Hand-over note after the visit to an optics coating house

The customer evaporates gold, and some copper, onto lenses in a high-vacuum coater. They need a consumable evaporation boat: the small resistance-heated dish that is clamped between two electrodes and holds the charge. With their present ones the melt creeps along to the clamps, spoils the contacts and drips. Ours must keep the melt in the dish. Demand is 3,000 a year.

**Fit.** The clamps take flat ends 12.7 mm wide and 0.25 mm thick, both in one plane, with 82.5 mm over the ends. Each clamp grips 10 to 15 mm. Keep at least 20 mm at each end flat and conducting on both faces. The posts are water-cooled and don't move. A heat shield runs close underneath, so nothing may hang more than 0.5 mm below the underside of the gripped ends as fitted. Above that underside there is 5 mm of room.

**Duty.** The dish works at 1200 °C, with short peaks at 1500 °C. The supply gives up to 250 A at up to 3 V. An empty boat should reach 1200 °C on 150 A or less, so that there is current in hand for a full one.

**Charge.** It should hold at least 0.15 cm³ to the brim, with at least 0.8 cm² of floor that the melt can cover and draw heat from directly.

**Environment.** Vacuum down to 1e-6 mbar. Nothing in the boat may outgas or taint the film. Boats are changed by hand, with gloves.

**Our side.** We are a refractory-metal and technical-ceramics shop with milling, turning, wire erosion, laser cutting, presses, furnaces, welding, powder pressing and thermal and vacuum coating, and the usual suppliers of sheet, bar, wire, powder and finished ceramics.

The designer's answer:

## What the clamps and the supply settle

The clamps fix the ends at 12.7 x 0.25 mm, a section of 3.2 mm². With the shortest grip, 62.5 mm lies between the jaws. If all of that stood at 1200 °C with an emissivity of about 0.3, it would radiate 0.3 x 26.7 W/cm² x 15.9 cm² = 127 W. So I need a conductor that turns about 130 W into heat at no more than 150 A and 3 V.

Graphite of that section would have about 0.2 ohm and take only 3² / 0.2 = 45 W. Tungsten, at about 0.0004 ohm mm when hot, has 0.0004 x 62.5 / 3.2 = 8 milliohm. That gives √(127 / 0.008) = 126 A at 1.0 V, which suits the supply. Molybdenum would also work and forms more easily, but tungsten keeps more strength and gives off less vapour at the 1500 °C peaks. I choose tungsten, though it is brittle when cold, which leaves its handling open.

## One strip as heater and dish

One alternative is a loose ceramic dish in a heated cradle. The charge would then take its heat through the dish wall and across a gap, so the cradle would have to run hotter than the melt. It would also give the customer two pieces to handle. I let the strip itself be the dish: the charge lies on the metal that carries the current.

The dish could be folded up like a box, but its corners would need slits. Slits leak, crowd the current and start cracks in tungsten. I press a closed trough into unbroken sheet instead, with no hole, notch or joint.

## Stopping a melt that wets the metal

Gold and copper wet hot tungsten, so a higher bare wall doesn't stop them; they climb it. Alumina is not wetted and stands the temperature. If I coated the whole dish, however, the melt would draw together into a bead and be heated through ceramic.

So I coat the walls, rims and shoulders and leave a bare window of 16.5 x 6.35 mm on the floor, which is 1.05 cm². The melt spreads over the window and should stop at the alumina on all four sides. The coat is 0.25 mm thick, on the upper face only. It runs over the middle 33 mm of the boat, which leaves 24.75 mm bare at each end for the clamps.

## Trough, rims and shoulders

A trough pressed 1.0 mm down from the plane of the ends would hang 1.0 mm below them, twice what the heat shield allows. I keep the floor level with the ends and raise the metal around it.

The trough is 1.0 mm deep in the metal and measures 19.05 x 9.3 mm half way up its walls. With the coat on, it holds about 9.1 x 18.8 x 1.0 mm above the coat's floor level, plus 16.5 x 6.35 x 0.25 mm in the window: 0.197 cm³. The coated rims stand 1.25 mm above the window.

Beyond each end of the trough the strip rises over a crosswise shoulder, whose coated top is 2.4 mm above the window. The shoulders are 1.15 mm higher than the rims, so an overfilled boat spills over its sides before melt can run over a shoulder to a clamp. They also give the strip some flexibility along its length.

Walls and shoulders slope at 45 degrees. The trough is sunk straight down, so its walls thin to 0.25 x cos 45° = 0.18 mm; at 60 degrees they would be 0.125 mm. Every inside bend of the metal has a radius of 1.25 mm, five thicknesses, to keep the tungsten from cracking. A land of 1.35 mm between trough and shoulder, measured before rounding, gives the two neighbouring bends room to finish without running into each other. Beside the trough the outline draws in to 11.9 mm.

## Where the current is crowded

The ends carry 126 / 3.2 = about 40 A/mm². At mid-trough the section is about 2.9 mm². The narrowest place is a short band across each end wall, where much of the width is thinned to 0.18 mm and about 2.5 mm² is left: 126 / 2.5 = 50 A/mm². In an empty boat the cooler metal towards the clamp draws heat from this band. In a full one the melt carries part of the current past the floor but not past the end walls, so these can run hotter than the window, by an estimated 100 °C. That has to be measured.

## Pressing tungsten and spraying alumina

At 3,000 a year a progressive die is justified. The sheet is bought rolled and stress relieved, and is fed with its grain along the boat so that the shoulder bends cross the grain. Strip and die are heated, to about 450 °C as a starting point, because cold tungsten would crack. The die forms the trough, trims the outline, forms the shoulders and parts the boat off. This asks for one gauge, a plain outline, open slopes and generous radii.

The alumina is plasma sprayed. It bonds to blasted metal without adhesive, so nothing organic goes into the vacuum. Spraying from above asks that every coated face be in the gun's sight, which the 45 degree slopes allow. Masks want flat metal under their edges. The window's edge lies on flat floor, 0.46 mm inside the bends at the sides and 0.26 mm at the ends. The outer edges of the coat fall on the flat ends, about 0.1 mm past the shoulder bends.

The boat has no bought components; only the sheet and the alumina powder come from outside.

## From strip to packed boat

Press and part the body, then degrease and pickle it and inspect the trough corners for cracks. Lay it in a nest with the trough upward, mask the window and both ends, and blast the rest. Blow it clean, preheat it and spray in thin passes. Let it cool and lift the masks without chipping the edge. Check the border, the flatness of the ends and the cold resistance, and fire samples of each lot in vacuum.

## Verdict on each target

- **Clamp fit:** met. The ends are 12.7 x 0.25 mm in one plane, 82.5 mm overall, and flat and bare for 24.75 mm against 20 mm.
- **Room:** met as fitted. Nothing lies below the underside of the ends, and the coated shoulders reach 2.65 mm above it, against 5 mm.
- **1200 °C empty on 150 A:** to be tested; I expect 125 to 140 A at roughly 1 V.
- **Peaks at 1500 °C:** to be tested, with the end walls watched. The sum used above gives 0.3 x 56 x 15.9 = 267 W, or about 165 A at 1.6 V, which the supply can deliver. If the end walls overheat, they must slope less and so stay thicker. The supply can overheat the boat, so the customer should set a current limit.
- **Charge volume:** met, 0.197 cm³ against 0.15 cm³.
- **Bare floor:** met, 1.05 cm² against 0.8 cm².
- **No melt at the clamps, no drips:** to be tested. An overfilled boat will still spill over its sides, and that melt can creep along the bare edges and underside. A fill limit below 0.197 cm³ must be agreed with the customer; if melt still creeps, the alumina must be carried over the edges.
- **Vacuum at 1e-6 mbar:** to be tested by firing samples. The boat is only tungsten and alumina, but a sprayed coat is slightly porous, so each boat should be heated empty before its first charge.
- **Fixed posts:** to be tested. At the 1500 °C peaks the strip grows by up to 4.5e-6 x 62.5 x 1480 = 0.42 mm, and the shoulders must flex to take it without the trough bowing down onto the heat shield. If boats crack or touch the shield, the shoulders must be reshaped to flex more within the 5 mm of room, and the die altered to suit, because the posts don't move. The model still has the shoulders described above, without that reshaping.
- **3,000 a year:** about 12 boats a working day, a light load for one die, once the die is proved. The masking and spraying time per boat has yet to be worked out.

Three further weak spots stay open. The trough walls lengthen by up to 41 % if no metal draws in, more than warm tungsten can be relied on to stretch, so the heated die needs a try-out before anything else is ordered. Unless enough metal draws in, the walls must be laid flatter; at 30 degrees they lengthen by 15 %. Alumina grows about 3.5e-6 per kelvin more than tungsten, a mismatch of 0.4 % at 1200 °C, so ramps must be slow and the coat will flake in the end. Its life in heats must be measured, and the customer told to change boats before then. Fired tungsten is brittle when cold: 1 N on a free end, 30 mm from the land beside the trough, gives 30 / 0.132 = about 230 MPa there. Used boats must be carried by the trough. Changing them with gloved hands is not yet shown to be safe; if they break in trials, we must supply a carrier that supports the whole strip.

design.py (build123d, millimetres) builds the pieces and their assembly, and ends with product, the parts list, where each made piece names the folder of its shop programs. Its other words: joins: how the copies of a body hold; order: each copy with the way it comes from, and how far; part_of: the larger machine; yearly: how many are made in a year; spec: the ratings, loads, sizes and flows of such a product.

FILE: design.py
"""Alumina-barrier tungsten evaporation boat: one hot-stamped strip that is both heater and dish."""
from math import cos, radians, tan

from build123d import *


# Strip: its ends are the 1/2 x 0.010 in tabs that an evaporator's electrode clamps take
LENGTH = 82.5
WIDTH = 12.7
SHEET = 0.25
BEND_R = 5 * SHEET  # least inside radius for tungsten

# Trough, closed all round; its floor is level with the tabs
TROUGH_L = 19.05  # length, width and corners half way up its walls
TROUGH_W = 9.3
CORNER_R = 2
DEPTH = 2.4  # from the coated shoulders down to the bare floor
BRIM = 4 * SHEET
ANGLE = 45
LEDGE = 1.35  # level land between brim and shoulder, before rounding
WAIST = 11.9
WAIST_L = 14  # of their straight edges
FLARE_L = 21.5  # where they have flared to the strip's width
FLARE_R = 30

# Plasma-sprayed alumina, which the melt doesn't wet, round the bare window on which the charge lies
COAT = 0.25  # on the upper face only
COAT_L = 33
WINDOW_L = 16.5
WINDOW_W = 6.35

# A shoulder, in the middle of the sheet and before rounding: its height, and its three bends along the strip
SLOPE = radians(ANGLE)
MID_R = BEND_R + SHEET / 2
APEX = DEPTH - COAT + MID_R * (1 / cos(SLOPE) - 1)
HEEL = (TROUGH_L + BRIM / tan(SLOPE)) / 2 + LEDGE
CREST = HEEL + (APEX - BRIM) / tan(SLOPE)
TOE = CREST + APEX / tan(SLOPE)


def form(level):
    """A block whose top is the metal's underside (level 0), its upper face, or the alumina's."""
    shift = (level - SHEET / 2) * tan(SLOPE / 2)  # of a shoulder's feet
    lining = max(level - SHEET, 0) * tan(SLOPE / 2)  # by which the alumina narrows the trough
    hollow_r, round_r = BEND_R + SHEET - level, BEND_R + level
    with BuildPart() as block:
        # Rim, shoulders and tabs
        with BuildSketch(Plane.YZ) as side:
            Polygon((0, -DEPTH), (LENGTH, -DEPTH), (LENGTH, level), (TOE + shift, level),
                    (CREST, level + APEX + shift * tan(SLOPE)), (HEEL - shift, level + BRIM), (0, level + BRIM), align=None)
            heel, _, toe = side.vertices().sort_by(Axis.X)[2:5]
            fillet([heel, toe], hollow_r)
            fillet(side.vertices().sort_by(Axis.Y)[-1], round_r)
            mirror(about=Plane.YZ)
        extrude(amount=WIDTH, both=True)
        # Trough: sunk straight down, which thins the metal of its walls
        with BuildSketch(Plane.XY.offset(level + BRIM)):
            RectangleRounded(TROUGH_W, TROUGH_L, CORNER_R)
            offset(amount=BRIM / 2 / tan(SLOPE) - lining)
        extrude(amount=-BRIM, taper=90 - ANGLE, mode=Mode.SUBTRACT)
        # Blends round its floor and its brim
        floor, *_, brim = block.edges(Select.LAST).group_by(Axis.Z)
        fillet(floor, hollow_r)
        fillet(brim, round_r)
    return block.part


def layer(low, high):
    """What lies between two levels of the form, within the strip's outline."""
    with BuildPart() as skin:
        with BuildSketch() as outline:
            Polygon((0, 0), (WAIST / 2, 0), (WAIST / 2, WAIST_L / 2), (WIDTH / 2, FLARE_L / 2),
                    (WIDTH / 2, LENGTH / 2), (0, LENGTH / 2), align=None)
            fillet(outline.vertices().sort_by(Axis.Y)[2], FLARE_R)
            mirror(about=Plane.YZ)
            mirror(about=Plane.XZ)
        extrude(amount=2 * DEPTH)
        add(form(high), mode=Mode.INTERSECT)
        add(form(low), mode=Mode.SUBTRACT)
    return skin.part


def make_body():
    """The unbroken tungsten strip, which the current heats on its way from tab to tab."""
    return layer(0, SHEET)


def make_barrier():
    """The alumina layer on walls, rims and shoulders, which keeps the melt on the floor."""
    with BuildPart() as barrier:
        add(layer(SHEET, SHEET + COAT))
        # Masks keep the tabs and the window bare
        with BuildSketch():
            Rectangle(2 * WIDTH, COAT_L)
            Rectangle(WINDOW_W, WINDOW_L, mode=Mode.SUBTRACT)
        extrude(amount=2 * DEPTH, mode=Mode.INTERSECT)
    return barrier.part


if __name__ == "__main__":
    assembly = Compound(children=[
        Location() * make_body(),  # Body-1
        Location() * make_barrier(),  # Barrier-1
    ])

product = {
    "name": "Alumina-coated tungsten evaporation boat",
    "yearly": 3000,
    "part_of": "thermal evaporator",
    "pieces": {
        "Body": {"folder": "body", "material": "tungsten", "finish": "#625e50 tungsten"},  # bare, as rolled
        "Barrier": {"folder": "barrier", "material": "ceramic Al2O3", "finish": "white ceramic"},
    },
    "joins": [["Barrier-1", "Body-1", "glue"]],
    # It is sprayed on from above through a mask, and is never a loose part
    "order": [{"put": ["Body-1"]}, {"put": ["Barrier-1"], "from": [0, 0, 1], "travel": 10}],
    "spec": {
        "size": [WIDTH, LENGTH, SHEET + DEPTH],
        "grams": 5.4,
        "mates": [["Body-1", "electrode clamp tab 12.7 x 0.25", [0, end * LENGTH / 2, SHEET / 2], [0, end, 0]] for end in (-1, 1)],
        "vacuum": ["Body-1", "Barrier-1"],
        "mbar": 1e-6,
        "volts": 0.95,
        "watts": 129,
        "hot": {"Body-1": 1200},  # at the trough; the clamped tabs stay far cooler
        "range_c": [20, 1850],  # up to the alumina's limit, which service stays under
    },
}
